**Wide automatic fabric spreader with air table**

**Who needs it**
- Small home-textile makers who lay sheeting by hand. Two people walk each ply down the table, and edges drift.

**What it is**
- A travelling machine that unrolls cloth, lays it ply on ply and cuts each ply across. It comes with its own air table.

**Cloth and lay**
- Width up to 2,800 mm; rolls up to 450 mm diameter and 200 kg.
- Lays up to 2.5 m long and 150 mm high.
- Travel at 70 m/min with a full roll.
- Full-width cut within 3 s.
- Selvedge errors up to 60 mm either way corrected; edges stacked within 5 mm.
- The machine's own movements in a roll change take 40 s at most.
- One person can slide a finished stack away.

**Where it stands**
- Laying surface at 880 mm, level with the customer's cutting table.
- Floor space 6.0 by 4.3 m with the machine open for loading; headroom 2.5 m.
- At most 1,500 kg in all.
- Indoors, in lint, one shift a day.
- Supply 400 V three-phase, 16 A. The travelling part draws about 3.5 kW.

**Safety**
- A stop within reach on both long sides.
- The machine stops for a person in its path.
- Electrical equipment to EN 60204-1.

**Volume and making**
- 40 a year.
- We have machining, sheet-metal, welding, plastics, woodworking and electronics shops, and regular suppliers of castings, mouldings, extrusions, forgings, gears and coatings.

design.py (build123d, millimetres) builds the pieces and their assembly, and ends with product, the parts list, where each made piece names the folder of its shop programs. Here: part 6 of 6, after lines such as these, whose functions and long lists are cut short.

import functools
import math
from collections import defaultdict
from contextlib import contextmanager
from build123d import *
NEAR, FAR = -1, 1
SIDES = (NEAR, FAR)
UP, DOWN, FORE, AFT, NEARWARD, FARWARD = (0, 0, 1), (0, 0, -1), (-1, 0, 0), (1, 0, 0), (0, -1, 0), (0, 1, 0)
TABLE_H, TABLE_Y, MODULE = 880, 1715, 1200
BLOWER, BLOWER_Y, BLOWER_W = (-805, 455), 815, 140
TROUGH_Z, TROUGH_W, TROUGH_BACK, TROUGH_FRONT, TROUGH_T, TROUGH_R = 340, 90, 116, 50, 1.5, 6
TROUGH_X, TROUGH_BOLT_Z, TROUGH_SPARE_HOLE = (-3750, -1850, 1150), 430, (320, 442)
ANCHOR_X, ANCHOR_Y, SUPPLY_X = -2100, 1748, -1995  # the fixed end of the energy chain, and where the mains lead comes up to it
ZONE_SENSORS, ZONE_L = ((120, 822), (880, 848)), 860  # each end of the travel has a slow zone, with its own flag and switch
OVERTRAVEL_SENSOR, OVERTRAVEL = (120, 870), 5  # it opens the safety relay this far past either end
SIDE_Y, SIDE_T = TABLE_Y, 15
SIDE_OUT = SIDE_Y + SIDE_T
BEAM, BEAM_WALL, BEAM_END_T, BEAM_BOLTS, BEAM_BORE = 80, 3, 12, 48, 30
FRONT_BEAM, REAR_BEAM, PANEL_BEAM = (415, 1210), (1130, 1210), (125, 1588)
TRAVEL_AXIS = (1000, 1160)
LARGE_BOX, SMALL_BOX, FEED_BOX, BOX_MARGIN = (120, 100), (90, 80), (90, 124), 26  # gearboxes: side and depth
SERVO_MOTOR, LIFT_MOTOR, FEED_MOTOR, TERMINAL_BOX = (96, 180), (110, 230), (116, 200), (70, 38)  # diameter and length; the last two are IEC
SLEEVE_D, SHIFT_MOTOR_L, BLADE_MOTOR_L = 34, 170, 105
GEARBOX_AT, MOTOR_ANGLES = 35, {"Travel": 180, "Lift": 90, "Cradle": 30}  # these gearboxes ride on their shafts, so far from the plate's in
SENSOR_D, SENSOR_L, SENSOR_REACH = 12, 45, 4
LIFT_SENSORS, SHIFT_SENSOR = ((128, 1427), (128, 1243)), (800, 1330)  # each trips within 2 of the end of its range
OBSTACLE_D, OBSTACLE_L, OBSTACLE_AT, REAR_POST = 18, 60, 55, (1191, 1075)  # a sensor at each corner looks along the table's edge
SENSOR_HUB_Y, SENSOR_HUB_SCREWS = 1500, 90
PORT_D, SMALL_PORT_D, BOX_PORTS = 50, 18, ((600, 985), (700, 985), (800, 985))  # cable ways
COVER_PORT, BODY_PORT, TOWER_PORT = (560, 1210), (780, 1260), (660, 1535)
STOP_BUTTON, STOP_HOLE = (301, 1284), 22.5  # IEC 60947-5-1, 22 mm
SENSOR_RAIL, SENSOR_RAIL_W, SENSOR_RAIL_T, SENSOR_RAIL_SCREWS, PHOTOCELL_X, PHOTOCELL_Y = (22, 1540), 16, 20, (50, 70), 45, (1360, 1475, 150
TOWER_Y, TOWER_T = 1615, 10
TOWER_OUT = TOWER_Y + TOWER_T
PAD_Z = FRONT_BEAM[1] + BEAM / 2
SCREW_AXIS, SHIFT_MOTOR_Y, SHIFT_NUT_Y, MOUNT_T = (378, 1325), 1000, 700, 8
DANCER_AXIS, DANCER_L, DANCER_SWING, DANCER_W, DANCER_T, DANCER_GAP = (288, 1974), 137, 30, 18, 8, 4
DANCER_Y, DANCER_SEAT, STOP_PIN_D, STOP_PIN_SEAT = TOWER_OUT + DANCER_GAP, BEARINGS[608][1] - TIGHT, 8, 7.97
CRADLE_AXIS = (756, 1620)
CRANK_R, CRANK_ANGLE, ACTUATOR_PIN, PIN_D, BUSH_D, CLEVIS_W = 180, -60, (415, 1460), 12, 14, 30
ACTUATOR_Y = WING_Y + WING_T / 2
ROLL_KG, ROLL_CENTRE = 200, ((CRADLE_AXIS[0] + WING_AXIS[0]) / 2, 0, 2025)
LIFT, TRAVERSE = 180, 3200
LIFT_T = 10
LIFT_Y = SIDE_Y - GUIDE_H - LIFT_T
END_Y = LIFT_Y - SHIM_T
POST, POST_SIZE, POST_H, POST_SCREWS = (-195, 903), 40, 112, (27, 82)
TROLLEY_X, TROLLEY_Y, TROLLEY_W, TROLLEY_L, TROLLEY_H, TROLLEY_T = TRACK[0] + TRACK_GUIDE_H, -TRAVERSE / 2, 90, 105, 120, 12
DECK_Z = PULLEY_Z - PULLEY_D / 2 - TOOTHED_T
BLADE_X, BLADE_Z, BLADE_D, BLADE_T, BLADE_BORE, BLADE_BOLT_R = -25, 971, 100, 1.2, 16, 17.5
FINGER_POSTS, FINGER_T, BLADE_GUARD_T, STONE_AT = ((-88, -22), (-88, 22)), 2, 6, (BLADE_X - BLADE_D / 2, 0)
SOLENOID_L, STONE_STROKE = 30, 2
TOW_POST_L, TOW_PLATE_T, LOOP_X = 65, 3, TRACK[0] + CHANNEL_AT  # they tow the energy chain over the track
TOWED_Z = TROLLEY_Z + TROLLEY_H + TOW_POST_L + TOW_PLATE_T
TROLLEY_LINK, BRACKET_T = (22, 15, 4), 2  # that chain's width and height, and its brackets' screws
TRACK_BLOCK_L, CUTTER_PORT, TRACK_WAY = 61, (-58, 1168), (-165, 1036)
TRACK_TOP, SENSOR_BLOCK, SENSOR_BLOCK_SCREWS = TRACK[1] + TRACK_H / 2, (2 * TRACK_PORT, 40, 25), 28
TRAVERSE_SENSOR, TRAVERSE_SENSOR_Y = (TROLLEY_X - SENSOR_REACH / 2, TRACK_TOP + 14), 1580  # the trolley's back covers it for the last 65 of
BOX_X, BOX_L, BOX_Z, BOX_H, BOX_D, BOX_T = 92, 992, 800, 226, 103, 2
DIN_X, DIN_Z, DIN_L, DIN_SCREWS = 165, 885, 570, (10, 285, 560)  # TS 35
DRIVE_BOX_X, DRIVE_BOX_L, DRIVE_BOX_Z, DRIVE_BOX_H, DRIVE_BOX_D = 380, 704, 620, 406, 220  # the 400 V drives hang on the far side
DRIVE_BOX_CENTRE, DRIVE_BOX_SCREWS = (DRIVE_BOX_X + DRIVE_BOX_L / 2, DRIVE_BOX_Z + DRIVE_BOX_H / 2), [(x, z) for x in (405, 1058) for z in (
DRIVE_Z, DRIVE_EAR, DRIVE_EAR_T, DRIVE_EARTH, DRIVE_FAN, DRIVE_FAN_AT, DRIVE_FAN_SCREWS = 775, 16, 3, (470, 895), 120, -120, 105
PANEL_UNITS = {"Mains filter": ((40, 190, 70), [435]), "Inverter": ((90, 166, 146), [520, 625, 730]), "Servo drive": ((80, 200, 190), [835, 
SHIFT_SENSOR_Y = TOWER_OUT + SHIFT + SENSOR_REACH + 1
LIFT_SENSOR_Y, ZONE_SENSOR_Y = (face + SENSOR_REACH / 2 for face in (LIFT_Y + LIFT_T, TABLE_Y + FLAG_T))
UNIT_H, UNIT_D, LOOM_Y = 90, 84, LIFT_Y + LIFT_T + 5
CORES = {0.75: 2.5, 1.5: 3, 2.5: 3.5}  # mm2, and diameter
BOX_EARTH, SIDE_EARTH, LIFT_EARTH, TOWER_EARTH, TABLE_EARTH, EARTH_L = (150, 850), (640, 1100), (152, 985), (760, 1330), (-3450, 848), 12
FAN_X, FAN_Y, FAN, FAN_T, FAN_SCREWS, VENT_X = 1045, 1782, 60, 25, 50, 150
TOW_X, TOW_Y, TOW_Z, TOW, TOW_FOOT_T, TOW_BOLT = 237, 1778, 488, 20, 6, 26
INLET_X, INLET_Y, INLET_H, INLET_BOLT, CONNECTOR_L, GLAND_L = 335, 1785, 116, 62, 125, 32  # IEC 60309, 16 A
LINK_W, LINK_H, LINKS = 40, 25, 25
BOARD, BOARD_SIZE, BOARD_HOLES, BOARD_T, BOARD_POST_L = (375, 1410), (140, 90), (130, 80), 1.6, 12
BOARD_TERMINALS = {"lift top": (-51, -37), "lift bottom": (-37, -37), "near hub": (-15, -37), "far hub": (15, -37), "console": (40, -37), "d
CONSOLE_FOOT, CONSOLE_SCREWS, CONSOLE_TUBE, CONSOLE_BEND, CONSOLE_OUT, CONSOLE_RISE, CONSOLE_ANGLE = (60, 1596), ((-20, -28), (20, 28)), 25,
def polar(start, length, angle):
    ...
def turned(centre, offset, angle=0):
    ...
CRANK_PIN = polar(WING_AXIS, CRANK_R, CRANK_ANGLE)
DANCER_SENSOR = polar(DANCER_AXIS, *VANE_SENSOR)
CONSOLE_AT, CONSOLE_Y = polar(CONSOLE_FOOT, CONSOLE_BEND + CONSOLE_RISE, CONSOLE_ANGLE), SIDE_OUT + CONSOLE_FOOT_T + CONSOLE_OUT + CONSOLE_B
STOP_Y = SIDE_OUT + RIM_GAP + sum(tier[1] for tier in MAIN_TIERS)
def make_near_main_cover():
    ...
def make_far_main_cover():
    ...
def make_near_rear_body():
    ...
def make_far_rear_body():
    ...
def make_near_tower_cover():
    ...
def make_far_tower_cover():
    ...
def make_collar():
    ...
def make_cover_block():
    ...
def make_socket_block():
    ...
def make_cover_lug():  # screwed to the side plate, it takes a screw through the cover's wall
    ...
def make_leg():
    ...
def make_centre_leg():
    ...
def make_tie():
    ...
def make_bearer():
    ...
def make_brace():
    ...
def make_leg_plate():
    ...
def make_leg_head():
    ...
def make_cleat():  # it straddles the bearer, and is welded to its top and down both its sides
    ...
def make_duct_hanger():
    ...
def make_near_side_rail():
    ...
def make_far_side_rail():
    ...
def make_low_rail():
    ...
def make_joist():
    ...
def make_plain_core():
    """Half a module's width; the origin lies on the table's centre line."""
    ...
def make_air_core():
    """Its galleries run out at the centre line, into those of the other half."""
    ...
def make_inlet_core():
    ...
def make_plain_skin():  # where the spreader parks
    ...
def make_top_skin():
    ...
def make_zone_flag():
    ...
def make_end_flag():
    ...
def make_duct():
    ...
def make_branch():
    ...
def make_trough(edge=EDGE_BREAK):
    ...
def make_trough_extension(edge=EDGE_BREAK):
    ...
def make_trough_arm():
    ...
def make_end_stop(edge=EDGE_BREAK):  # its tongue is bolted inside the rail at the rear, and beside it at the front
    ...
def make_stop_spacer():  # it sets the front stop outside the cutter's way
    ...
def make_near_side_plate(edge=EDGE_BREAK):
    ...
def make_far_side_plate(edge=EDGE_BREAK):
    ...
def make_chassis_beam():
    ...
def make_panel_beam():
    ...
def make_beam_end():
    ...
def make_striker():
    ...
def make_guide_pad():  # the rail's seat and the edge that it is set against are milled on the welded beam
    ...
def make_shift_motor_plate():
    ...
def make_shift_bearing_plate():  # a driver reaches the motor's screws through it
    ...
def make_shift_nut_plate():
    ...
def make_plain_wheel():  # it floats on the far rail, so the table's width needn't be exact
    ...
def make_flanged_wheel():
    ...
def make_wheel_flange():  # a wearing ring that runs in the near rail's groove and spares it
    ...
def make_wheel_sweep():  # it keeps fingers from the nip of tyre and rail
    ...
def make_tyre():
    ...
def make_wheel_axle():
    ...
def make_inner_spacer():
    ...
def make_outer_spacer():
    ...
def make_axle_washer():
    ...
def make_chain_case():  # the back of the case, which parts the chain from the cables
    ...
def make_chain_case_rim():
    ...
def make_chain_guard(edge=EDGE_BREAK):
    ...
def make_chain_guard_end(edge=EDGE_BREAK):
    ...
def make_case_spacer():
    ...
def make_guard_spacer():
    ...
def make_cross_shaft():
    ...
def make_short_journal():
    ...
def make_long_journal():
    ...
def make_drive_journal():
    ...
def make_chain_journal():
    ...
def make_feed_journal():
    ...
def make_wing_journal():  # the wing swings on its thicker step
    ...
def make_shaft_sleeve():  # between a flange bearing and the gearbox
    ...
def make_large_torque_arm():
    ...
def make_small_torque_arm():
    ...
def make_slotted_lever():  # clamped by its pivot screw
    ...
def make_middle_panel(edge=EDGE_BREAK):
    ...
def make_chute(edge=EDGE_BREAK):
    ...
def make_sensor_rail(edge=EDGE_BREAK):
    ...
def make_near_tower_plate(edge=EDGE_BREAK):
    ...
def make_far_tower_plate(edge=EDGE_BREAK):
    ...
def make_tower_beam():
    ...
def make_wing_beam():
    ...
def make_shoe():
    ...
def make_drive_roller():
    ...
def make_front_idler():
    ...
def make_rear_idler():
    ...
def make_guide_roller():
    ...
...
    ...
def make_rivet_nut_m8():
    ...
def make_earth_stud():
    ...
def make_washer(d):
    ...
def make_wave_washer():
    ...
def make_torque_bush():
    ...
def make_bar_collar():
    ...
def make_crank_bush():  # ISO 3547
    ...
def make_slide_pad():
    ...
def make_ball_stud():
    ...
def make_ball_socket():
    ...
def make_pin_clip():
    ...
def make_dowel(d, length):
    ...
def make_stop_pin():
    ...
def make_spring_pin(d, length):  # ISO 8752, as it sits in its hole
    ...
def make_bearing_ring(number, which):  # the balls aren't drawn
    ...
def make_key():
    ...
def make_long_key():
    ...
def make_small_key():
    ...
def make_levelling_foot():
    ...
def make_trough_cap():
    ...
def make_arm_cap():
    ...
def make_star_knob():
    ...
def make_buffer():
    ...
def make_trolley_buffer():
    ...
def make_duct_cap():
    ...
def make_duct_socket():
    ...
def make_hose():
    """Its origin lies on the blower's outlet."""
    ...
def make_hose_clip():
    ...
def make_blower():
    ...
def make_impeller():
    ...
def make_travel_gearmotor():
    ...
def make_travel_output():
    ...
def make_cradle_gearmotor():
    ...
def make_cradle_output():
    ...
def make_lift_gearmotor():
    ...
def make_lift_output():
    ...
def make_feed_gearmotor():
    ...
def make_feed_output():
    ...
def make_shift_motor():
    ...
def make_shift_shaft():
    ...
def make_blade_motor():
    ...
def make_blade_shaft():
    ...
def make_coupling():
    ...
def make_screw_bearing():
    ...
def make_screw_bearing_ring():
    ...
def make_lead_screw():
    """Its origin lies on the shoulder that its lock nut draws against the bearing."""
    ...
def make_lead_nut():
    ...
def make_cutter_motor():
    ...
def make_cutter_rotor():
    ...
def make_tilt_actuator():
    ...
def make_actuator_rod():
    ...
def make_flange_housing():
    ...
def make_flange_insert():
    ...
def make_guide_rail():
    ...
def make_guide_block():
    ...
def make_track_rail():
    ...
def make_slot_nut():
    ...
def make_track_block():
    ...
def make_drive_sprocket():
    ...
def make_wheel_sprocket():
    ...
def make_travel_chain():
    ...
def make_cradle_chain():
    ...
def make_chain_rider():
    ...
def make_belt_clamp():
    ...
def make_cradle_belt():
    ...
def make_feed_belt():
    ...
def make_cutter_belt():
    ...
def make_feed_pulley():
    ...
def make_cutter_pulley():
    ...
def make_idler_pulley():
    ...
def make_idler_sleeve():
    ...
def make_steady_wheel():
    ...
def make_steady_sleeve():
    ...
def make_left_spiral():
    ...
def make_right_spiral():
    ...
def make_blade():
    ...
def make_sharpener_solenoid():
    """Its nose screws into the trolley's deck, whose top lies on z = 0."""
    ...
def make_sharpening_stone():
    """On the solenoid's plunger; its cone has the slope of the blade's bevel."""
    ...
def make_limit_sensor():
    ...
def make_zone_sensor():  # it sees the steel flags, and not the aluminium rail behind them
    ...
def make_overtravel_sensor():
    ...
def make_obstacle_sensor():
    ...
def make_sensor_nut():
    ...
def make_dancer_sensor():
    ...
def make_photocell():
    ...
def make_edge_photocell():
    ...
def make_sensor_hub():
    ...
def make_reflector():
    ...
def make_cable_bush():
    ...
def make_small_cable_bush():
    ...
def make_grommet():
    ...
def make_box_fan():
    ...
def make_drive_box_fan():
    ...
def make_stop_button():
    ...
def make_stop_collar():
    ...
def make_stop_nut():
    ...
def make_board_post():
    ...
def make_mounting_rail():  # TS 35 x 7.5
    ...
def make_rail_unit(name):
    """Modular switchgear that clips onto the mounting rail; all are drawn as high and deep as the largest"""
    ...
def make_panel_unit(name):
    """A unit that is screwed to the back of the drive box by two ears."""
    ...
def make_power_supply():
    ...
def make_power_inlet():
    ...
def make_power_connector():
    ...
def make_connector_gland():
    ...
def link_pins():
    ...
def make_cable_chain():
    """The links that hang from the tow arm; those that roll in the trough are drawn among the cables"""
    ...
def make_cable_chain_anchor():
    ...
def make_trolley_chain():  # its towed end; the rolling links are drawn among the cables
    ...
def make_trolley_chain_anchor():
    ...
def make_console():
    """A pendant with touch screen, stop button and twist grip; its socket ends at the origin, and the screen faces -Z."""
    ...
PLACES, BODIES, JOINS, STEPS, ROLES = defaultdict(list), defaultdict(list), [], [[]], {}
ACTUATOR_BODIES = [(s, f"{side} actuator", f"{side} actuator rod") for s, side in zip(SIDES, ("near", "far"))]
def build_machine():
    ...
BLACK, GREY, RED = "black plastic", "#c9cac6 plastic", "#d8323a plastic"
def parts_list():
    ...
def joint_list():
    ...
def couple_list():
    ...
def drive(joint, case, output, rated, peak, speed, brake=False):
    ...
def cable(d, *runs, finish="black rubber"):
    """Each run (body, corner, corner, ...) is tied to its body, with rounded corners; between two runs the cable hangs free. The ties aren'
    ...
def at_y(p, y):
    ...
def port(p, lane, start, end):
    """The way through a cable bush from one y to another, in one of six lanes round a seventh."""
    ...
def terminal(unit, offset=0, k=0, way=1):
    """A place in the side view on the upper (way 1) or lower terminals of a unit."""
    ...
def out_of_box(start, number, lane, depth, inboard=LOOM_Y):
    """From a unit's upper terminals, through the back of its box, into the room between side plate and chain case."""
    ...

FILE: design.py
def over_case(run, reach=1400):
    """Carries a run on, up behind the chain case and inward over its rim."""
    x, y, _ = run[-1]
    return *run, (x, y, PAD_Z), (x, math.copysign(reach, y), PAD_Z)


def cross_over(run, lane, to):
    """Carries a run on, in the loom along the rear beam's front face, to a side-view place inside the other side plate."""
    run = over_case(run, 1600 - 11 * lane)
    y, place = run[-1][1], (REAR_BEAM[0] - BEAM / 2 - 6 - 11 * (lane // 5), PAD_Z - 5 - 11 * (lane % 5))
    return *run, at_y(place, y), at_y(place, -y), at_y(to, -y)


def box_link(area, start, end, way, depth, cores=2, reach=14):
    """Cores of so many mm2, side by side between the upper (way 1) or lower terminals of two units."""
    s, ends = FAR if start[0] in PANEL_UNITS else NEAR, [terminal(*unit, way=way) for unit in (start, end)]
    level = way * (max(way * z for _, z in ends) + reach)
    path = [ends[0], (ends[0][0], level), (ends[1][0], level), ends[1]]
    return [cable(CORES[area], ("carriage", *[at_y(p, s * (SIDE_OUT + depth + 4 * k)) for p in path])) for k in range(cores)]


def looped(area, units, offset, *layout, **more):
    """Cores that are looped from each unit (name, number) to the next."""
    return [wire for (a, j), (b, k) in zip(units, units[1:]) for wire in box_link(area, (a, offset, j), (b, offset, k), *layout, **more)]


def between_boxes(d, near, lane, far):
    return cable(d, ("carriage", *cross_over(near, lane, (far[-1][0], PAD_Z)), (*far[-1][:2], PAD_Z), *far[::-1]))


def supply_cables():
    chain_y, plug_z, lying, way_y = LINK_W / 2 + 3 + TOW / 2 - TOW_Y, BOX_Z - INLET_H - CONNECTOR_L - 14, TROUGH_Z + TROUGH_T + LINK_H / 2, -ANCHOR_Y
    loop = [(265, chain_y, 486), (272, chain_y - 12, 425), (306, 12 - INLET_Y, 405), (INLET_X, -INLET_Y, 450)]
    supply = cable(10, ("table", (TROUGH_X[0] - 70, way_y, 6), (SUPPLY_X, way_y, 6), (SUPPLY_X, way_y, lying), (ANCHOR_X, way_y, lying)))
    supply["through"] += [["carriage", p] for p in [at_y(p, chain_y) for p in link_pins()[::-2]] + loop] + [["carriage", (INLET_X, -INLET_Y, z), UP] for z in (plug_z - 40, plug_z)]
    blower, last = (BLOWER[0] - 45, BLOWER_W / 2 + 125 - BLOWER_Y, BLOWER[1] + 110), link_pins()[-1]
    return [
        supply,
        cable(LINK_H, ("table", (ANCHOR_X, way_y, lying), (ANCHOR_X - LINK_H, way_y, lying)), ("carriage", at_y(polar(last, LINK_H, 180), way_y), at_y(last, way_y)), finish=BLACK),  # the energy chain's rolling links
        cable(10, ("table", blower, (-1120, *blower[1:]), (-1120, blower[1], 6), (-1120, TABLE_Y, 6))),
    ]


def box_wiring():
    drivers, drives = [("Low voltage driver", k) for k in range(4)], [("Inverter", k) for k in range(3)] + [("Servo drive", k) for k in range(2)]
    main, fuse, (x, z) = terminal("Main breaker", way=-1), terminal("Fuse block", 22, way=-1), terminal("Contactor", 16, 1, -1)
    inlet = [(INLET_X, BOX_Z), (INLET_X, main[1] - 18), (main[0], main[1] - 18), main]
    feed, riser = port(BOX_PORTS[2], 0, -SIDE_OUT - 58, -LOOM_Y), DIN_X + DIN_L
    fan, fan_x = port(BOX_PORTS[0], 3, SIDE_OUT + DRIVE_BOX_D / 2, LOOM_Y), DRIVE_BOX_X + BOX_T + FAN_T / 2
    mains = [
        *[cable(CORES[2.5], ("carriage", *[at_y(p, 4 - INLET_Y - 4 * k) for p in inlet])) for k in range(4)],
        *box_link(2.5, ("Main breaker", 0), ("Drive breaker", 0), 1, 30, 3),
        *box_link(2.5, ("Main breaker", 18), ("Supply breaker", 0), 1, 46),
        *box_link(1.5, ("Supply breaker", 0), ("Power supply", -90), -1, 8, reach=20),
        *box_link(1.5, ("Drive breaker", 0), ("Contactor", -12), -1, 20, 3),
        *box_link(2.5, ("Contactor", 0), ("Contactor", 0, 1), 1, 30, 4),
        between_boxes(8, [*[at_y(p, feed[0][1]) for p in ((x, z), (x, z - 28), (riser, z - 28), (riser, feed[0][2]))], *feed], 5, out_of_box(("Mains filter", 0), 0, 4, 50)),
        *looped(1.5, [("Mains filter", 0), *drives], 0, -1, 40, 4),
        *box_link(1.5, ("Servo drive", 25, 1), ("Braking resistor", 0), -1, 16),
    ]
    low_voltage = [
        *box_link(2.5, ("Power supply", -90), ("Fuse block", 18), 1, 10),
        *box_link(2.5, ("Fuse block", -12), ("Contactor", 14), -1, 34, 1),
        *box_link(2.5, ("Contactor", -12, 1), ("Fuse block", -4), -1, 38, 1),
        *[wire for unit, k in drivers for wire in box_link(1.5, ("Fuse block", 14), (unit, 0, k), -1, 18 + 8 * k)],
        *box_link(0.75, ("Fuse block", -20), ("Safety relay", 40), -1, 20),
        cable(4, ("carriage", *[at_y(p, -FAN_Y) for p in (fuse, (fuse[0], BOX_Z + 20), (FAN_X - FAN / 2, BOX_Z + 20))])),
        between_boxes(4, out_of_box(("Fuse block", 6), 2, 4, 36), 6, [(fan_x, fan[0][1], DRIVE_BOX_CENTRE[1] + DRIVE_FAN_AT + DRIVE_FAN / 2), (fan_x, *fan[0][1:]), *fan]),
    ]
    stopping = [
        *[wire for k in range(2) for wire in box_link(0.75, ("Safety relay", -44), ("Contactor", 0, k), 1, 48 + 8 * k)],
        *box_link(0.75, ("Safety relay", 48), ("Low voltage driver", -7), 1, 18),
        *looped(0.75, drivers, -7, 1, 18),
        between_boxes(6, out_of_box(("Safety relay", 36), 2, 2, 44), 7, out_of_box(("Servo drive", -25, 1), 2, 1, 120)),
        *looped(0.75, drives, -25, 1, 100, 4),
    ]
    bus = [
        *looped(0.75, drivers, 7, 1, 60, reach=10),
        between_boxes(4, out_of_box(("Low voltage driver", 7, 3), 2, 5, 60), 8, out_of_box(("Inverter", 30), 0, 5, 135)),
        *looped(0.75, drives, 30, 1, 135, reach=10),
    ]
    return mains + low_voltage + stopping + bus


def lift_loop(lane, layer=0):
    """The carriage's end of the loop to the cutter, behind the near side plate, and the way up the lift plate and between the guide's blocks."""
    y = -LOOM_Y - layer
    return [(520 + lane, y, 1110 + lane), (300, y, 1110 + lane)], [(170, y, 948 + lane), (121 + lane, y, 948 + lane), (121 + lane, y, 1013 + lane), (40 + lane, y, 1013 + lane)]


def through_end_plate(run, offset):
    """Carries a run on the lift up the near end plate and in under the hood."""
    (x, y, _), way = run[-1], turned(CUTTER_PORT, offset)
    return *run, (x, y - 6, way[1]), at_y(way, y - 6), at_y(way, -1645)


def motor_cables():
    large_y, small_y, feed_y = GEARBOX_AT + LARGE_BOX[1] / 2 + 2, GEARBOX_AT + SMALL_BOX[1] / 2 + 15, FEED_BOX[1] / 2 + 2
    travel, lift = port(BODY_PORT, 0, -1600, -SIDE_Y - large_y)[1], port(COVER_PORT, 1, -1600, -SIDE_Y - small_y)[1]
    cradle, feed = port(TOWER_PORT, 0, -1500, -TOWER_Y - large_y), port(TOWER_PORT, 3, -1500, -TOWER_OUT - feed_y)
    to_tower = lambda run: (*run, (run[-1][0], -1400, PAD_Z))
    (cutter_fixed, cutter), (blade_fixed, blade) = lift_loop(0), lift_loop(7)
    lying, towed = TRACK_TOP + TROLLEY_LINK[1] / 2, TOWED_Z + TROLLEY_LINK[1] / 2
    near, far = [(case, (680, s * 1500, 1400), (680, s * ACTUATOR_Y, 1400), (ACTUATOR_PIN[0] + 215, s * ACTUATOR_Y, 1400)) for s, case, _ in ACTUATOR_BODIES]
    cradle_plug, behind = turned(CRADLE_AXIS, (180, -SERVO_MOTOR[0] / 2), MOTOR_ANGLES["Cradle"]), TROLLEY_Y - 48
    return [
        cable(10, ("carriage", *cross_over(out_of_box(("Servo drive", 0, 1), 2, 5, 70, 1686), 0, travel[::2]), travel, (*travel[:2], TRAVEL_AXIS[1] + SERVO_MOTOR[0] / 2))),
        cable(10, ("carriage", *to_tower(cross_over(out_of_box(("Servo drive", 25), 2, 3, 90, 1686), 1, (807, PAD_Z)))), ("tower", *cradle, (cradle_plug[0], *cradle[1][1:]), at_y(cradle_plug, cradle[1][1]))),
        cable(7, ("carriage", *to_tower(cross_over(out_of_box(("Inverter", 15, 2), 1, 3, 60), 2, (716, PAD_Z)))), ("tower", *feed, *[at_y(p, feed[1][1]) for p in ((600, 1655), (725, 1695), (725, 1820), (600, 1820))])),
        cable(7, ("carriage", *cross_over(out_of_box(("Inverter", 15, 1), 1, 4, 80), 3, lift[::2]), lift, *[at_y(p, lift[1]) for p in ((lift[0], 1125), (110, 1125), (110, 1290))])),
        cable(6, ("carriage", *cross_over(out_of_box(("Inverter", 15), 0, 2, 60), 4, (520, PAD_Z)), (520, -LOOM_Y, PAD_Z), *cutter_fixed),
              ("lift", *cutter[:-1], (-10, *cutter[-1][1:]), (-10, -1803, 1044), (-129, -1803, 1044))),
        cable(6, ("carriage", *over_case(out_of_box(("Low voltage driver", -7, 2), 1, 0, 52))), near),
        cable(6, ("carriage", *cross_over(out_of_box(("Low voltage driver", 0, 3), 2, 3, 52), 9, (700, PAD_Z)), (700, 1400, PAD_Z)), far),
        cable(6, ("carriage", *over_case(out_of_box(("Low voltage driver", 0, 1), 1, 4, 42), 1240), (500, -1240, PAD_Z), (500, -1240, SCREW_AXIS[1]), at_y(SCREW_AXIS, -1240), at_y(SCREW_AXIS, -SHIFT_MOTOR_Y - MOUNT_T - SHIFT_MOTOR_L))),
        cable(6, ("carriage", *out_of_box(("Low voltage driver", 0), 1, 3, 30), *blade_fixed),
              ("lift", *through_end_plate(blade, (3, 0)), (LOOP_X, -1645, CUTTER_PORT[1]), (LOOP_X, -1590, lying), (LOOP_X, 0, lying)),
              ("trolley", (LOOP_X, TROLLEY_Y, towed), (LOOP_X, behind, towed), (BLADE_X, behind, towed), (BLADE_X, TROLLEY_Y, towed), (BLADE_X, TROLLEY_Y, DECK_Z + BLADE_MOTOR_L))),
        cable(3, ("trolley", (BLADE_X - 20, TROLLEY_Y, DECK_Z + BLADE_MOTOR_L - 8), (STONE_AT[0], TROLLEY_Y, DECK_Z + BLADE_MOTOR_L - 8), (STONE_AT[0], TROLLEY_Y, DECK_Z + SOLENOID_L))),  # two cores of that cable go on to the solenoid
        cable(TROLLEY_LINK[1], ("lift", (LOOP_X, 0, lying), (LOOP_X, 4, lying)), ("trolley", (LOOP_X, TROLLEY_Y + 4, towed), (LOOP_X, TROLLEY_Y, towed)), finish=BLACK),  # the trolley chain's rolling links
    ]


def earth_wires():
    lug = lambda p, y, way: [at_y(p, y + way * out) for out in (EARTH_L, EARTH_L + 12)]
    box, side, lift = lug(BOX_EARTH, -SIDE_OUT - BOX_T, NEAR), lug(SIDE_EARTH, -SIDE_Y, FAR), lug(LIFT_EARTH, -LIFT_Y - LIFT_T, NEAR)
    tower, table, drives = lug(TOWER_EARTH, -TOWER_Y, FAR), lug(TABLE_EARTH, -TABLE_Y, NEAR), lug(DRIVE_EARTH, SIDE_OUT + BOX_T, FAR)
    (port_x, port_z), inlet_y, low, lying, filter_top = BOX_PORTS[0], 8 - INLET_Y, BOX_Z + 13, TROUGH_BOLT_Z + 15, terminal("Mains filter", 10)
    wires = [
        [("carriage", (INLET_X, inlet_y, BOX_Z), (INLET_X, inlet_y, low), (BOX_EARTH[0], inlet_y, low), (BOX_EARTH[0], inlet_y, BOX_EARTH[1]), box[0])],
        [("carriage", *box, (*box[1][:2], port_z), (port_x, box[1][1], port_z), (port_x, side[1][1], port_z), *side[::-1])],
        [("carriage", *side, (600, *side[1][1:]), (560, -1705, SIDE_EARTH[1]), (300, -1705, SIDE_EARTH[1])), ("lift", (175, lift[1][1], 955), (*lift[1][:2], 955), *lift[::-1])],
        [("carriage", *over_case(side)), ("tower", at_y(TOWER_EARTH, -1500), tower[0])],
        [("carriage", *drives, (filter_top[0], *drives[1][1:]), at_y(filter_top, drives[1][1]))],
        [("table", *table, (*table[1][:2], lying), (TROUGH_X[0] - 70, table[1][1], lying), (TROUGH_X[0] - 70, table[1][1], 6))],
    ]
    return [cable(3, *runs, finish="green plastic") for runs in wires]


def to_hub(side, socket):
    x, y = FRONT_BEAM[0] + BEAM / 2 + 20, side * (SENSOR_HUB_Y + 30 - 12 * socket)
    return (x + 30 + 5 * socket, y, FRONT_BEAM[1]), (x, y, FRONT_BEAM[1])


def to_board(plug):
    place = turned(BOARD, BOARD_TERMINALS[plug])
    return at_y(place, -SIDE_OUT - 65), at_y(place, -SIDE_OUT - BOARD_POST_L - BOARD_T)


def to_console(lane, offset):
    """From under the far main cover, up inside the side plate and through the console's arm."""
    foot = polar(CONSOLE_FOOT, offset, CONSOLE_ANGLE + 90)
    bend = [polar((CONSOLE_BEND, CONSOLE_Y - CONSOLE_BEND), CONSOLE_BEND + 1, angle) for angle in (165, 135, 105)] + [(CONSOLE_BEND + CONSOLE_RISE, CONSOLE_Y)]
    return (*port(COVER_PORT, lane, SIDE_OUT + 65, 1692), (530, 1706, 1285 + offset), (240 + offset, 1706, 1285 + offset), (240 + offset, 1686, 1490 + offset), (foot[0], 1686, 1490 + offset), at_y(foot, 1686),
            *[at_y(polar(foot, out, CONSOLE_ANGLE), y) for out, y in bend])


def safety_cables():
    level, stop_y, (stop_x, stop_z), (beam_x, beam_z) = SIDE_OUT + 60, STOP_Y - 48, STOP_BUTTON, FRONT_BEAM
    relay = lambda offset, number, lane, depth: out_of_box(("Safety relay", offset), number, lane, depth)
    to_button = lambda s, offset: ((stop_x + offset, s * level, stop_z), (stop_x + offset, s * stop_y, stop_z))
    rear, front = [(x + way * (POST_SIZE / 2 - OBSTACLE_L), z + OBSTACLE_AT) for (x, z), way in ((REAR_POST, 1), (POST, -1))]
    rear_y, front_y = SIDE_Y - POST_SIZE / 2, END_Y + POST_SIZE / 2
    leads = [
        cable(5, ("carriage", *relay(24, 0, 2, 42), *port(COVER_PORT, 4, -LOOM_Y, -level), *to_button(NEAR, 5))),
        cable(5, ("carriage", *to_button(NEAR, -5)[::-1], (beam_x - 6, -level, beam_z), (beam_x - 6, level, beam_z), *to_button(FAR, -5))),
        cable(5, ("carriage", *to_button(FAR, 5)[::-1], *to_console(3, -3))),
    ]
    sensors = [
        [("carriage", *relay(12, 2, 1, 28), at_y((925, 1050), -rear_y), at_y((1105, 1050), -rear_y), at_y((1105, rear[1]), -rear_y), at_y(rear, -rear_y))],
        [("carriage", *cross_over(relay(6, 2, 6, 22), 10, (1030, PAD_Z)), (1030, rear_y, PAD_Z), (1085, rear_y, rear[1]), at_y(rear, rear_y))],
    ]
    for k, s in enumerate(SIDES):
        (fixed, moving), behind = lift_loop(13 + 4 * k, 3), polar(front, 25, 0)
        through_track = [at_y(behind, -front_y), at_y(TRACK_WAY, -front_y), at_y(TRACK_WAY, front_y), at_y(behind, front_y)] * (s == FAR)
        sensors.append([("carriage", *relay(-6 * k, 0, 3 + k, 28 + 6 * k), *fixed), ("lift", *moving, (moving[-1][0], -front_y, front[1]), *through_track, at_y(front, s * front_y))])
    for k, p in enumerate((*ZONE_SENSORS, OVERTRAVEL_SENSOR)):
        (x, z), y, rise = terminal("Safety relay", -14 - 6 * k), -SIDE_OUT - 52 - 5 * k, 22 + 4 * k
        sensors.append([("carriage", at_y(p, -ZONE_SENSOR_Y - SENSOR_L), *[at_y(q, y) for q in (p, (p[0], z + rise), (x, z + rise), (x, z))])])
    return leads + [cable(3.5, *runs) for runs in sensors]


def signal_cables():
    level, (beam_x, beam_z) = SIDE_OUT + 65, FRONT_BEAM
    leads = [
        cable(6, ("carriage", *out_of_box(("Fuse block", -6), 0, 0, 52), *port(COVER_PORT, 0, -LOOM_Y, -level), *to_board("supply"))),
        cable(4, ("carriage", *out_of_box(("Low voltage driver", 7), 1, 2, 60), *port(COVER_PORT, 5, -LOOM_Y, -level - 20), *to_board("drives"))),
        cable(4, ("carriage", *out_of_box(("Safety relay", 30), 0, 1, 58), *port(COVER_PORT, 6, -LOOM_Y, -level - 10), *to_board("stop"))),
        cable(5, ("carriage", *to_board("console")[::-1], (beam_x + 6, -level, beam_z), (beam_x + 6, level, beam_z), *to_console(2, 3))),
        cable(6, ("carriage", *to_hub(NEAR, 5)[::-1], *port(COVER_PORT, 3, -1600, -level), *to_board("near hub"))),
        cable(6, ("carriage", *to_hub(FAR, 5)[::-1], (530, 1350, 1225), (462, 1250, 1225), (462, -1300, 1225), *port(COVER_PORT, 2, -1420, -level), *to_board("far hub"))),
    ]
    sensors = [[("carriage", at_y(p, -LIFT_SENSOR_Y - SENSOR_L), at_y(p, -1748), (p[0], -1748, z), (x, -level, z), *to_board(name))] for p, name, x, z in zip(LIFT_SENSORS, ("lift top", "lift bottom"), (280, 365), (1505, 1140))]
    sensors += [[("carriage", at_y(SHIFT_SENSOR, s * (SHIFT_SENSOR_Y + SENSOR_L)), at_y(SHIFT_SENSOR, s * 1770), *port(BODY_PORT, 3, s * 1770, s * 1590), *to_hub(s, 4))] for s in SIDES]
    sensors += [[("carriage", (PHOTOCELL_X - SENSOR_L, y, SENSOR_RAIL[1]), (-24 + 4 * k, y, SENSOR_RAIL[1]), (-24 + 4 * k, 1676 - 5 * k, 1505), (215, 1676 - 5 * k, 1505), (215, 1420 - 5 * k, 1440), (215, 1420 - 5 * k, 1285), (505 + 5 * k, 1420 - 5 * k, 1285), *to_hub(FAR, k))] for k, y in enumerate(PHOTOCELL_Y)]
    for k, s in enumerate(SIDES):
        (fixed, moving), tail = lift_loop(13 + 4 * k, -2), polar(TRAVERSE_SENSOR, SENSOR_L, 180)
        lane = polar(tail, 14 + 6 * k, 180)
        sensors.append([("carriage", *to_hub(NEAR, k)[::-1], (505 + 5 * k, fixed[0][1], beam_z), (505 + 5 * k, *fixed[0][1:]), fixed[1]),
                        ("lift", *through_end_plate(moving, (-3, 2 * s)), at_y(lane, -1645), at_y(lane, s * TRAVERSE_SENSOR_Y), at_y(tail, s * TRAVERSE_SENSOR_Y))])
    sensors.append([("tower", at_y(DANCER_SENSOR, DANCER_Y - 1 - SENSOR_L), at_y(DANCER_SENSOR, 1565), (345, 1565, 1928), (400, 1565, 1900), (410, 1440, 1560), (410, 1440, 1440)), ("carriage", (530, 1440, 1310), (520, 1494, 1260), *to_hub(FAR, 3))])
    return leads + [cable(3.5, *runs) for runs in sensors]


def cable_list():
    return supply_cables() + motor_cables() + earth_wires() + safety_cables() + signal_cables() + box_wiring()


def copies(name, piece):
    return [place * piece for place in PLACES[name]]


if __name__ == "__main__":
    build_machine()
    assembly = Compound(children=[
        *copies("Bearer", make_bearer()),  # Bearer
        *copies("Centre leg", make_centre_leg()),  # Centre leg
        *copies("Tie", make_tie()),  # Tie
        *copies("Leg", make_leg()),  # Leg
        *copies("Leg head", make_leg_head()),  # Leg head
        *copies("Brace", make_brace()),  # Brace
        *copies("Cleat", make_cleat()),  # Cleat
        *copies("Leg plate", make_leg_plate()),  # Leg plate
        *copies("Trough arm", make_trough_arm()),  # Trough arm
        *copies("Trough cap", make_trough_cap()),  # Trough cap
        *copies("Rivet nut M6", make_rivet_nut_m6()),  # Rivet nut M6
        *copies("Rivet nut M8", make_rivet_nut_m8()),  # Rivet nut M8
        *copies("Levelling foot", make_levelling_foot()),  # Levelling foot
        *copies("Lock nut M16", make_nut(16)),  # Lock nut M16
        *copies("Duct hanger", make_duct_hanger()),  # Duct hanger
        *copies("Near side rail", make_near_side_rail()),  # Near side rail
        *copies("Cap screw M8x12", make_screw("Cap", 8, 12)),  # Cap screw M8x12
        *copies("Low rail", make_low_rail()),  # Low rail
        *copies("Cap screw M8x16", make_screw("Cap", 8, 16)),  # Cap screw M8x16
        *copies("Far side rail", make_far_side_rail()),  # Far side rail
        *copies("Joist", make_joist()),  # Joist
        *copies("Cap screw M6x12", make_screw("Cap", 6, 12)),  # Cap screw M6x12
        *copies("Duct", make_duct()),  # Duct
        *copies("Duct cap", make_duct_cap()),  # Duct cap
        *copies("Duct socket", make_duct_socket()),  # Duct socket
        *copies("Branch", make_branch()),  # Branch
        *copies("Blower", make_blower()),  # Blower
        *copies("Impeller", make_impeller()),  # Impeller
        *copies("Hose", make_hose()),  # Hose
        *copies("Hose clip", make_hose_clip()),  # Hose clip
        *copies("Inlet core", make_inlet_core()),  # Inlet core
        *copies("Air core", make_air_core()),  # Air core
        *copies("Tapping screw 4.8x60", make_screw("Tapping", 4.8, 60)),  # Tapping screw 4.8x60
        *copies("Top skin", make_top_skin()),  # Top skin
        *copies("Plain core", make_plain_core()),  # Plain core
        *copies("Plain skin", make_plain_skin()),  # Plain skin
        *copies("Zone flag", make_zone_flag()),  # Zone flag
        *copies("Sunk screw M4x10", make_screw("Sunk", 4, 10)),  # Sunk screw M4x10
        *copies("End flag", make_end_flag()),  # End flag
        *copies("Earth stud", make_earth_stud()),  # Earth stud
        *copies("Trough extension", make_trough_extension()),  # Trough extension
        *copies("Trough", make_trough()),  # Trough
        *copies("Button screw M6x12", make_screw("Button", 6, 12)),  # Button screw M6x12
        *copies("Cable chain anchor", make_cable_chain_anchor()),  # Cable chain anchor
        *copies("Nyloc nut M6", make_nyloc_nut(6)),  # Nyloc nut M6
        *copies("Cable bush", make_cable_bush()),  # Cable bush
        *copies("End stop", make_end_stop()),  # End stop
        *copies("Cap screw M10x25", make_screw("Cap", 10, 25)),  # Cap screw M10x25
        *copies("Buffer", make_buffer()),  # Buffer
        *copies("Stop spacer", make_stop_spacer()),  # Stop spacer
        *copies("Cap screw M10x65", make_screw("Cap", 10, 65)),  # Cap screw M10x65
        *copies("Near side plate", make_near_side_plate()),  # Near side plate
        *copies("Flange housing", make_flange_housing()),  # Flange housing
        *copies("Flange insert", make_flange_insert()),  # Flange insert
        *copies("Limit sensor", make_limit_sensor()),  # Limit sensor
        *copies("Lock nut M12x1", make_nut(12)),  # Lock nut M12x1
        *copies("Case spacer", make_case_spacer()),  # Case spacer
        *copies("Chain case", make_chain_case()),  # Chain case
        *copies("Chain case rim", make_chain_case_rim()),  # Chain case rim
        *copies("Cap screw M6x55", make_screw("Cap", 6, 55)),  # Cap screw M6x55
        *copies("Striker", make_striker()),  # Striker
        *copies("Cap screw M10x75", make_screw("Cap", 10, 75)),  # Cap screw M10x75
        *copies("Sensor post", make_sensor_post()),  # Sensor post
        *copies("Obstacle sensor", make_obstacle_sensor()),  # Obstacle sensor
        *copies("Sensor nut", make_sensor_nut()),  # Sensor nut
        *copies("Cap screw M6x25", make_screw("Cap", 6, 25)),  # Cap screw M6x25
        *copies("Washer M10", make_washer(10)),  # Washer M10
        *copies("Cap screw M10x16", make_screw("Cap", 10, 16)),  # Cap screw M10x16
        *copies("Button screw M4x10", make_screw("Button", 4, 10)),  # Button screw M4x10
        *copies("Chassis beam", make_chassis_beam()),  # Chassis beam
        *copies("Beam end", make_beam_end()),  # Beam end
        *copies("Dowel 8x20", make_dowel(8, 20)),  # Dowel 8x20
        *copies("Guide pad", make_guide_pad()),  # Guide pad
        *copies("Shift motor plate", make_shift_motor_plate()),  # Shift motor plate
        *copies("Shift bearing plate", make_shift_bearing_plate()),  # Shift bearing plate
        *copies("Sunk screw M8x25", make_screw("Sunk", 8, 25)),  # Sunk screw M8x25
        *copies("Panel beam", make_panel_beam()),  # Panel beam
        *copies("Sensor hub", make_sensor_hub()),  # Sensor hub
        *copies("Cap screw M3x8", make_screw("Cap", 3, 8)),  # Cap screw M3x8
        *copies("Cross shaft", make_cross_shaft()),  # Cross shaft
        *copies("Long journal", make_long_journal()),  # Long journal
        *copies("Spring pin 6x35", make_spring_pin(6, 35)),  # Spring pin 6x35
        *copies("Short journal", make_short_journal()),  # Short journal
        *copies("Key", make_key()),  # Key
        *copies("Drive sprocket", make_drive_sprocket()),  # Drive sprocket
        *copies("Set screw M5x8", make_screw("Set", 5, 8)),  # Set screw M5x8
        *copies("Lift pinion", make_lift_pinion()),  # Lift pinion

        *copies("Far side plate", make_far_side_plate()),  # Far side plate
        *copies("Set screw M5x5", make_screw("Set", 5, 5)),  # Set screw M5x5
        *copies("Shaft sleeve", make_shaft_sleeve()),  # Shaft sleeve
        *copies("Long key", make_long_key()),  # Long key
        *copies("Travel gearmotor", make_travel_gearmotor()),  # Travel gearmotor
        *copies("Travel output", make_travel_output()),  # Travel output
        *copies("Large torque arm", make_large_torque_arm()),  # Large torque arm
        *copies("Torque bush", make_torque_bush()),  # Torque bush
        *copies("Axle washer", make_axle_washer()),  # Axle washer
        *copies("Cap screw M8x45", make_screw("Cap", 8, 45)),  # Cap screw M8x45
        *copies("Lift gearmotor", make_lift_gearmotor()),  # Lift gearmotor
        *copies("Lift output", make_lift_output()),  # Lift output
        *copies("Small torque arm", make_small_torque_arm()),  # Small torque arm
        *copies("Cap screw M8x25", make_screw("Cap", 8, 25)),  # Cap screw M8x25
        *copies("Cap screw M10x45", make_screw("Cap", 10, 45)),  # Cap screw M10x45
        *copies("Flanged wheel", make_flanged_wheel()),  # Flanged wheel
        *copies("Tyre", make_tyre()),  # Tyre
        *copies("Wheel flange", make_wheel_flange()),  # Wheel flange
        *copies("Sunk screw M5x20", make_screw("Sunk", 5, 20)),  # Sunk screw M5x20
        *copies("Inner ring 6205", make_bearing_ring(6205, "inner")),  # Inner ring 6205
        *copies("Outer ring 6205", make_bearing_ring(6205, "outer")),  # Outer ring 6205
        *copies("Outer spacer", make_outer_spacer()),  # Outer spacer
        *copies("Inner spacer", make_inner_spacer()),  # Inner spacer
        *copies("Wheel axle", make_wheel_axle()),  # Wheel axle
        *copies("Cap screw M8x20", make_screw("Cap", 8, 20)),  # Cap screw M8x20
        *copies("Wheel sprocket", make_wheel_sprocket()),  # Wheel sprocket
        *copies("Cap screw M6x16", make_screw("Cap", 6, 16)),  # Cap screw M6x16
        *copies("Washer M20", make_washer(20)),  # Washer M20
        *copies("Nut M20", make_nut(20)),  # Nut M20
        *copies("Plain wheel", make_plain_wheel()),  # Plain wheel
        *copies("Wheel sweep", make_wheel_sweep()),  # Wheel sweep
        *copies("Sunk screw M6x25", make_screw("Sunk", 6, 25)),  # Sunk screw M6x25
        *copies("Stub axle", make_stub_axle()),  # Stub axle
        *copies("Chain rider", make_chain_rider()),  # Chain rider
        *copies("Cap screw M10x30", make_screw("Cap", 10, 30)),  # Cap screw M10x30
        *copies("Travel chain", make_travel_chain()),  # Travel chain
        *copies("Guard spacer", make_guard_spacer()),  # Guard spacer
        *copies("Chain guard", make_chain_guard()),  # Chain guard
        *copies("Cap screw M6x110", make_screw("Cap", 6, 110)),  # Cap screw M6x110
        *copies("Chain guard end", make_chain_guard_end()),  # Chain guard end
        *copies("Guide rail", make_guide_rail()),  # Guide rail
        *copies("Guide block", make_guide_block()),  # Guide block
        *copies("Cap screw M5x16", make_screw("Cap", 5, 16)),  # Cap screw M5x16
        *copies("Lift plate", make_lift_plate()),  # Lift plate
        *copies("Lift rack", make_lift_rack()),  # Lift rack
        *copies("Cable arm", make_cable_arm()),  # Cable arm
        *copies("Button screw M5x12", make_screw("Button", 5, 12)),  # Button screw M5x12
        *copies("Lift stop", make_lift_stop()),  # Lift stop
        *copies("Washer M8", make_washer(8)),  # Washer M8
        *copies("Cap screw M8x55", make_screw("Cap", 8, 55)),  # Cap screw M8x55
        *copies("Collar", make_collar()),  # Collar
        *copies("Cover block", make_cover_block()),  # Cover block
        *copies("Tapping screw 4.8x32", make_screw("Tapping", 4.8, 32)),  # Tapping screw 4.8x32
        *copies("Middle panel", make_middle_panel()),  # Middle panel
        *copies("Chute", make_chute()),  # Chute
        *copies("Reflector", make_reflector()),  # Reflector
        *copies("Sensor rail", make_sensor_rail()),  # Sensor rail
        *copies("Photocell", make_photocell()),  # Photocell
        *copies("Edge photocell", make_edge_photocell()),  # Edge photocell
        *copies("Slotted lever", make_slotted_lever()),  # Slotted lever
        *copies("Cutter track", make_cutter_track()),  # Cutter track
        *copies("Slot nut", make_slot_nut()),  # Slot nut
        *copies("Track rail", make_track_rail()),  # Track rail
        *copies("Track block", make_track_block()),  # Track block
        *copies("Cap screw M4x16", make_screw("Cap", 4, 16)),  # Cap screw M4x16
        *copies("Trolley chain anchor", make_trolley_chain_anchor()),  # Trolley chain anchor
        *copies("Button screw M4x8", make_screw("Button", 4, 8)),  # Button screw M4x8
        *copies("Near end plate", make_near_end_plate()),  # Near end plate
        *copies("Grommet", make_grommet()),  # Grommet
        *copies("Trolley buffer", make_trolley_buffer()),  # Trolley buffer
        *copies("Sensor block", make_sensor_block()),  # Sensor block
        *copies("Cap screw M4x30", make_screw("Cap", 4, 30)),  # Cap screw M4x30
        *copies("Far end plate", make_far_end_plate()),  # Far end plate
        *copies("Cutter motor", make_cutter_motor()),  # Cutter motor
        *copies("Cutter rotor", make_cutter_rotor()),  # Cutter rotor
        *copies("Small key", make_small_key()),  # Small key
        *copies("Gear housing", make_gear_housing()),  # Gear housing
        *copies("Cutter pinion", make_cutter_pinion()),  # Cutter pinion
        *copies("Inner ring 6001", make_bearing_ring(6001, "inner")),  # Inner ring 6001
        *copies("Outer ring 6001", make_bearing_ring(6001, "outer")),  # Outer ring 6001
        *copies("Gear shaft", make_gear_shaft()),  # Gear shaft
        *copies("Cutter gear", make_cutter_gear()),  # Cutter gear
        *copies("Wave washer", make_wave_washer()),  # Wave washer
        *copies("Dowel 5x20", make_dowel(5, 20)),  # Dowel 5x20
        *copies("Gear lid", make_gear_lid()),  # Gear lid
        *copies("Cap screw M4x20", make_screw("Cap", 4, 20)),  # Cap screw M4x20
        *copies("Cutter pulley", make_cutter_pulley()),  # Cutter pulley
        *copies("Set screw M3x8", make_screw("Set", 3, 8)),  # Set screw M3x8
        *copies("Idler bracket", make_idler_bracket()),  # Idler bracket
        *copies("Trolley", make_trolley()),  # Trolley
        *copies("Blade motor", make_blade_motor()),  # Blade motor
        *copies("Blade shaft", make_blade_shaft()),  # Blade shaft
        *copies("Sharpener solenoid", make_sharpener_solenoid()),  # Sharpener solenoid
        *copies("Sharpening stone", make_sharpening_stone()),  # Sharpening stone
        *copies("Blade arbor", make_blade_arbor()),  # Blade arbor
        *copies("Set screw M4x8", make_screw("Set", 4, 8)),  # Set screw M4x8
        *copies("Blade", make_blade()),  # Blade
        *copies("Blade washer", make_blade_washer()),  # Blade washer
        *copies("Counter blade post", make_counter_blade_post()),  # Counter blade post
        *copies("Blade guard", make_blade_guard()),  # Blade guard
        *copies("Washer M4", make_washer(4)),  # Washer M4
        *copies("Cap screw M4x50", make_screw("Cap", 4, 50)),  # Cap screw M4x50
        *copies("Counter blade", make_counter_blade()),  # Counter blade
        *copies("Cap screw M4x8", make_screw("Cap", 4, 8)),  # Cap screw M4x8
        *copies("Trolley post", make_trolley_post()),  # Trolley post
        *copies("Trolley arm", make_trolley_arm()),  # Trolley arm
        *copies("Cap screw M6x80", make_screw("Cap", 6, 80)),  # Cap screw M6x80
        *copies("Trolley chain", make_trolley_chain()),  # Trolley chain
        *copies("Button screw M4x6", make_screw("Button", 4, 6)),  # Button screw M4x6
        *copies("Counter beam", make_counter_beam()),  # Counter beam
        *copies("Low bar", make_low_bar()),  # Low bar
        *copies("Bar plug", make_bar_plug()),  # Bar plug
        *copies("Bar collar", make_bar_collar()),  # Bar collar
        *copies("Idler sleeve", make_idler_sleeve()),  # Idler sleeve
        *copies("Idler pulley", make_idler_pulley()),  # Idler pulley
        *copies("Nyloc nut M8", make_nyloc_nut(8)),  # Nyloc nut M8
        *copies("Cutter belt", make_cutter_belt()),  # Cutter belt
        *copies("Belt clamp", make_belt_clamp()),  # Belt clamp
        *copies("Pulley guard", make_pulley_guard()),  # Pulley guard
        *copies("Hood", make_hood()),  # Hood
        *copies("Hood rib", make_hood_rib()),  # Hood rib
        *copies("Cutter shim", make_cutter_shim()),  # Cutter shim
        *copies("Small cable bush", make_small_cable_bush()),  # Small cable bush
        *copies("Hanging box", make_hanging_box()),  # Hanging box
        *copies("Clinch nut M4", make_clinch_nut_m4()),  # Clinch nut M4
        *copies("Backing plate", make_backing_plate()),  # Backing plate
        *copies("Tow foot", make_tow_foot()),  # Tow foot
        *copies("Tow arm", make_tow_arm()),  # Tow arm
        *copies("Power inlet", make_power_inlet()),  # Power inlet
        *copies("Box fan", make_box_fan()),  # Box fan
        *copies("Zone sensor", make_zone_sensor()),  # Zone sensor
        *copies("Overtravel sensor", make_overtravel_sensor()),  # Overtravel sensor
        *copies("Mounting rail", make_mounting_rail()),  # Mounting rail
        *copies("Main breaker", make_rail_unit("Main breaker")),  # Main breaker
        *copies("Supply breaker", make_rail_unit("Supply breaker")),  # Supply breaker
        *copies("Drive breaker", make_rail_unit("Drive breaker")),  # Drive breaker
        *copies("Contactor", make_rail_unit("Contactor")),  # Contactor
        *copies("Safety relay", make_rail_unit("Safety relay")),  # Safety relay
        *copies("Fuse block", make_rail_unit("Fuse block")),  # Fuse block
        *copies("Low voltage driver", make_rail_unit("Low voltage driver")),  # Low voltage driver
        *copies("Power supply", make_power_supply()),  # Power supply
        *copies("Cable chain", make_cable_chain()),  # Cable chain
        *copies("Cap screw M6x35", make_screw("Cap", 6, 35)),  # Cap screw M6x35
        *copies("Power connector", make_power_connector()),  # Power connector
        *copies("Connector gland", make_connector_gland()),  # Connector gland
        *copies("Board post", make_board_post()),  # Board post
        *copies("Controller board", make_controller_board()),  # Controller board
        *copies("Console foot", make_console_foot()),  # Console foot
        *copies("Console arm", make_console_arm()),  # Console arm
        *copies("Button screw M8x20", make_screw("Button", 8, 20)),  # Button screw M8x20
        *copies("Console", make_console()),  # Console
        *copies("Box lid", make_box_lid()),  # Box lid
        *copies("Drive box", make_drive_box()),  # Drive box
        *copies("Drive box end", make_drive_box_end()),  # Drive box end
        *copies("Drive box fan", make_drive_box_fan()),  # Drive box fan
        *copies("Mains filter", make_panel_unit("Mains filter")),  # Mains filter
        *copies("Inverter", make_panel_unit("Inverter")),  # Inverter
        *copies("Servo drive", make_panel_unit("Servo drive")),  # Servo drive
        *copies("Braking resistor", make_panel_unit("Braking resistor")),  # Braking resistor
        *copies("Drive box lid", make_drive_box_lid()),  # Drive box lid
        *copies("Ball stud", make_ball_stud()),  # Ball stud
        *copies("Cover lug", make_cover_lug()),  # Cover lug
        *copies("Cap screw M4x40", make_screw("Cap", 4, 40)),  # Cap screw M4x40
        *copies("Near main cover", make_near_main_cover()),  # Near main cover
        *copies("Socket block", make_socket_block()),  # Socket block
        *copies("Ball socket", make_ball_socket()),  # Ball socket
        *copies("Stop button", make_stop_button()),  # Stop button
        *copies("Stop collar", make_stop_collar()),  # Stop collar
        *copies("Stop nut", make_stop_nut()),  # Stop nut
        *copies("Near rear body", make_near_rear_body()),  # Near rear body
        *copies("Far main cover", make_far_main_cover()),  # Far main cover
        *copies("Far rear body", make_far_rear_body()),  # Far rear body
        *copies("Near tower plate", make_near_tower_plate()),  # Near tower plate
        *copies("Button screw M10x35", make_screw("Button", 10, 35)),  # Button screw M10x35
        *copies("Nyloc nut M10", make_nyloc_nut(10)),  # Nyloc nut M10
        *copies("Stop pin", make_stop_pin()),  # Stop pin
        *copies("Shoe", make_shoe()),  # Shoe
        *copies("Sunk screw M8x20", make_screw("Sunk", 8, 20)),  # Sunk screw M8x20
        *copies("Button screw M5x10", make_screw("Button", 5, 10)),  # Button screw M5x10
        *copies("Tower beam", make_tower_beam()),  # Tower beam
        *copies("Actuator lug", make_actuator_lug()),  # Actuator lug
        *copies("Shift nut plate", make_shift_nut_plate()),  # Shift nut plate
        *copies("Steady plate", make_steady_plate()),  # Steady plate
        *copies("Belt comb", make_belt_comb()),  # Belt comb
        *copies("Slide pad", make_slide_pad()),  # Slide pad
        *copies("Roll guide", make_roll_guide()),  # Roll guide
        *copies("Star knob", make_star_knob()),  # Star knob
        *copies("Feed gearmotor", make_feed_gearmotor()),  # Feed gearmotor
        *copies("Feed output", make_feed_output()),  # Feed output
        *copies("Feed pulley", make_feed_pulley()),  # Feed pulley
        *copies("Drive roller", make_drive_roller()),  # Drive roller
        *copies("Roller disc", make_roller_disc()),  # Roller disc
        *copies("Drive journal", make_drive_journal()),  # Drive journal
        *copies("Spring pin 6x90", make_spring_pin(6, 90)),  # Spring pin 6x90
        *copies("Chain journal", make_chain_journal()),  # Chain journal
        *copies("Wing beam", make_wing_beam()),  # Wing beam
        *copies("Roll horn", make_roll_horn()),  # Roll horn
        *copies("Near wing plate", make_near_wing_plate()),  # Near wing plate
        *copies("Crank bush", make_crank_bush()),  # Crank bush
        *copies("Wing cup", make_wing_cup()),  # Wing cup
        *copies("Wing journal", make_wing_journal()),  # Wing journal
        *copies("Far wing plate", make_far_wing_plate()),  # Far wing plate
        *copies("Rear idler", make_rear_idler()),  # Rear idler
        *copies("Idler cup", make_idler_cup()),  # Idler cup
        *copies("Inner ring 6204", make_bearing_ring(6204, "inner")),  # Inner ring 6204
        *copies("Outer ring 6204", make_bearing_ring(6204, "outer")),  # Outer ring 6204
        *copies("Take up block", make_take_up_block()),  # Take up block
        *copies("Take up eye", make_take_up_eye()),  # Take up eye
        *copies("Cap screw M8x120", make_screw("Cap", 8, 120)),  # Cap screw M8x120
        *copies("Steady sleeve", make_steady_sleeve()),  # Steady sleeve
        *copies("Steady wheel", make_steady_wheel()),  # Steady wheel
        *copies("Cap screw M10x60", make_screw("Cap", 10, 60)),  # Cap screw M10x60
        *copies("Cradle belt", make_cradle_belt()),  # Cradle belt
        *copies("Feed roller", make_feed_roller()),  # Feed roller
        *copies("Feed disc", make_feed_disc()),  # Feed disc
        *copies("Feed journal", make_feed_journal()),  # Feed journal
        *copies("Spring pin 6x100", make_spring_pin(6, 100)),  # Spring pin 6x100
        *copies("Left spiral", make_left_spiral()),  # Left spiral
        *copies("Right spiral", make_right_spiral()),  # Right spiral
        *copies("Far tower plate", make_far_tower_plate()),  # Far tower plate
        *copies("Cradle gearmotor", make_cradle_gearmotor()),  # Cradle gearmotor
        *copies("Cradle output", make_cradle_output()),  # Cradle output
        *copies("Cap screw M10x55", make_screw("Cap", 10, 55)),  # Cap screw M10x55
        *copies("Cradle chain", make_cradle_chain()),  # Cradle chain
        *copies("Feed belt", make_feed_belt()),  # Feed belt
        *copies("Front belt guard", make_front_belt_guard()),  # Front belt guard
        *copies("Rear belt guard", make_rear_belt_guard()),  # Rear belt guard
        *copies("Front idler", make_front_idler()),  # Front idler
        *copies("Guide roller", make_guide_roller()),  # Guide roller
        *copies("Guide cup", make_guide_cup()),  # Guide cup
        *copies("Upper panel", make_upper_panel()),  # Upper panel
        *copies("Panel rib", make_panel_rib()),  # Panel rib
        *copies("Button screw M10x25", make_screw("Button", 10, 25)),  # Button screw M10x25
        *copies("Top arm", make_top_arm()),  # Top arm
        *copies("Arm cheek", make_arm_cheek()),  # Arm cheek
        *copies("Arm cap", make_arm_cap()),  # Arm cap
        *copies("Button screw M6x16", make_screw("Button", 6, 16)),  # Button screw M6x16
        *copies("Button screw M6x25", make_screw("Button", 6, 25)),  # Button screw M6x25
        *copies("Washer M6", make_washer(6)),  # Washer M6
        *copies("Dancer sensor", make_dancer_sensor()),  # Dancer sensor
        *copies("Top bar", make_top_bar()),  # Top bar
        *copies("Top bar plug", make_top_bar_plug()),  # Top bar plug
        *copies("Dancer spacer", make_dancer_spacer()),  # Dancer spacer
        *copies("Near dancer arm", make_near_dancer_arm()),  # Near dancer arm
        *copies("Inner ring 608", make_bearing_ring(608, "inner")),  # Inner ring 608
        *copies("Outer ring 608", make_bearing_ring(608, "outer")),  # Outer ring 608
        *copies("Far dancer arm", make_far_dancer_arm()),  # Far dancer arm
        *copies("Dancer weight", make_dancer_weight()),  # Dancer weight
        *copies("Dancer bar", make_dancer_bar()),  # Dancer bar
        *copies("Tilt actuator", make_tilt_actuator()),  # Tilt actuator
        *copies("Actuator rod", make_actuator_rod()),  # Actuator rod
        *copies("Clevis pin", make_clevis_pin()),  # Clevis pin
        *copies("Pin clip", make_pin_clip()),  # Pin clip
        *copies("Near tower cover", make_near_tower_cover()),  # Near tower cover
        *copies("Far tower cover", make_far_tower_cover()),  # Far tower cover
        *copies("Screw bearing", make_screw_bearing()),  # Screw bearing
        *copies("Screw bearing ring", make_screw_bearing_ring()),  # Screw bearing ring
        *copies("Lead screw", make_lead_screw()),  # Lead screw
        *copies("Lead nut", make_lead_nut()),  # Lead nut
        *copies("Coupling", make_coupling()),  # Coupling
        *copies("Shift motor", make_shift_motor()),  # Shift motor
        *copies("Shift shaft", make_shift_shaft()),  # Shift shaft
        *copies("Washer M5", make_washer(5)),  # Washer M5
    ])

    product = {
        "name": "Automatic fabric spreader on an air table",
        "yearly": 40,
        "pieces": parts_list(),
        "bodies": dict(BODIES),
        "joins": JOINS,
        "joints": joint_list(),
        "stops": [{"joint": "dancer", "at": angle, "between": ["Near dancer arm-1", f"Stop pin-{k}"]} for k, angle in ((1, 0), (2, DANCER_SWING))],
        "loops": [{"between": [piston, "wing"], "at": [CRANK_PIN[0], s * ACTUATOR_Y, CRANK_PIN[1]], "axis": FARWARD} for s, _, piston in ACTUATOR_BODIES],
        "couples": couple_list(),
        "drives": [
            drive("travel", "Travel gearmotor", "Travel output", 740, 1500, 1320, True),
            drive("shift", "Shift motor", "Shift shaft", 1000, 1800, 25, True),
            drive("tilt", "Tilt actuator", "Actuator rod", 1200, 1400, 4, True),
            drive("cradle belts", "Cradle gearmotor", "Cradle output", 34, 80, 1630),
            drive("feed roller", "Feed gearmotor", "Feed output", 8, 16, 1525),
            drive("lift", "Lift gearmotor", "Lift output", 1040, 2000, 20, True),
            drive("traverse", "Cutter motor", "Cutter rotor", 150, 300, 1465),
            drive("blade", "Blade motor", "Blade shaft", 0.5, 1, 9000),
            drive("sharpener", "Sharpener solenoid", "Sharpening stone", 2, 3, 50),
            drive("impeller", "Blower", "Impeller", 7.3, 16, 17100),
        ],
        "tools": [{"on": "Wing beam-1", "at": ROLL_CENTRE, "payload_kg": ROLL_KG}, {"on": "Blade-1", "at": [BLADE_X, TROLLEY_Y, BLADE_Z], "payload_kg": 0}],
        "carries": [{"on": ["Tower beam-3", "Wing beam-1"], "newtons": 10 * ROLL_KG}],
        # 400 V three-phase, 16 A: mains > energy chain > connector > inlet > main breaker (2.5 mm2) > drive breaker (10 A, 1.5 mm2) > two contactors in series > drive box: filter > drives.
        #   Servo drive 1: cradle motor and encoder. Servo drive 2: travel motor, brake, encoder and braking resistor. Both 3 A, 8 A peak, by hybrid cables.
        #   Inverter 1: cutter motor and encoder (0.8 A). Inverter 2: lift motor, brake and pulse counter (0.5 A). Inverter 3: feed motor and encoder (0.7 A).
        # 24 V, 20 A: main breaker > supply breaker (6 A) > power supply > fuse block. Three fuses of 2 A (0.75 mm2): controller board, safety relay, both fans.
        #   Through the contactors' fourth poles (2.5 mm2), a fuse of 10 A (1.5 mm2) for each low voltage driver.
        #   Driver 1: blade motor (4 A) and, on its auxiliary output, the sharpener solenoid. 2: shift motor (4 A). 3 and 4: tilt actuators (7 A each, while blade and shift rest).
        # 5 V, 0.1 A, from the board's regulator: its processor and RS-485 line, which reaches all drives and the console.
        # Safety relay inputs: three stop buttons (both covers and the console), four obstacle sensors, the overtravel sensor and two slow-zone switches.
        #   In a slow zone it holds the travel drive to creep speed and mutes the obstacle sensors that face the end stops.
        #   Its instant outputs reach every drive's quick-stop input and the board, so travel and feed ramp down together; 0.8 s later it opens safe torque off and the contactors, and the brakes close.
        # Board inputs: stop and both slow zones from the relay; two lift, two shift and two traverse switches;
        #   and, analogue.
        # The blower (400 V, 4.6 A) has its own mains lead and starter. Earth runs in every motor cable, and by wires of its own to studs on both boxes, chassis, lift, tower and table.
        "cables": cable_list(),
        "order": STEPS[0],
        "show": [
            {"move": {"tilt": 50}, "seconds": 0.8},
            {"move": {"tilt": 0, "travel": -2600}, "seconds": 1.5},
            {"move": {"travel": -200, "cradle belts": -2930, "feed roller": -2500, "dancer": 12, "shift": 40}, "seconds": 2, "steady": True},
            {"move": {"traverse": TRAVERSE, "blade": -7200, "dancer": 0}, "seconds": 2.2},
            {"move": {"lift": 100, "shift": 0, "impeller": 1440, "sharpener": STONE_STROKE, "blade": -10800}, "seconds": 1},
        ],
        "spec": {"grams": 1_270_000, "volts": 400, "watts": 3500},
    }
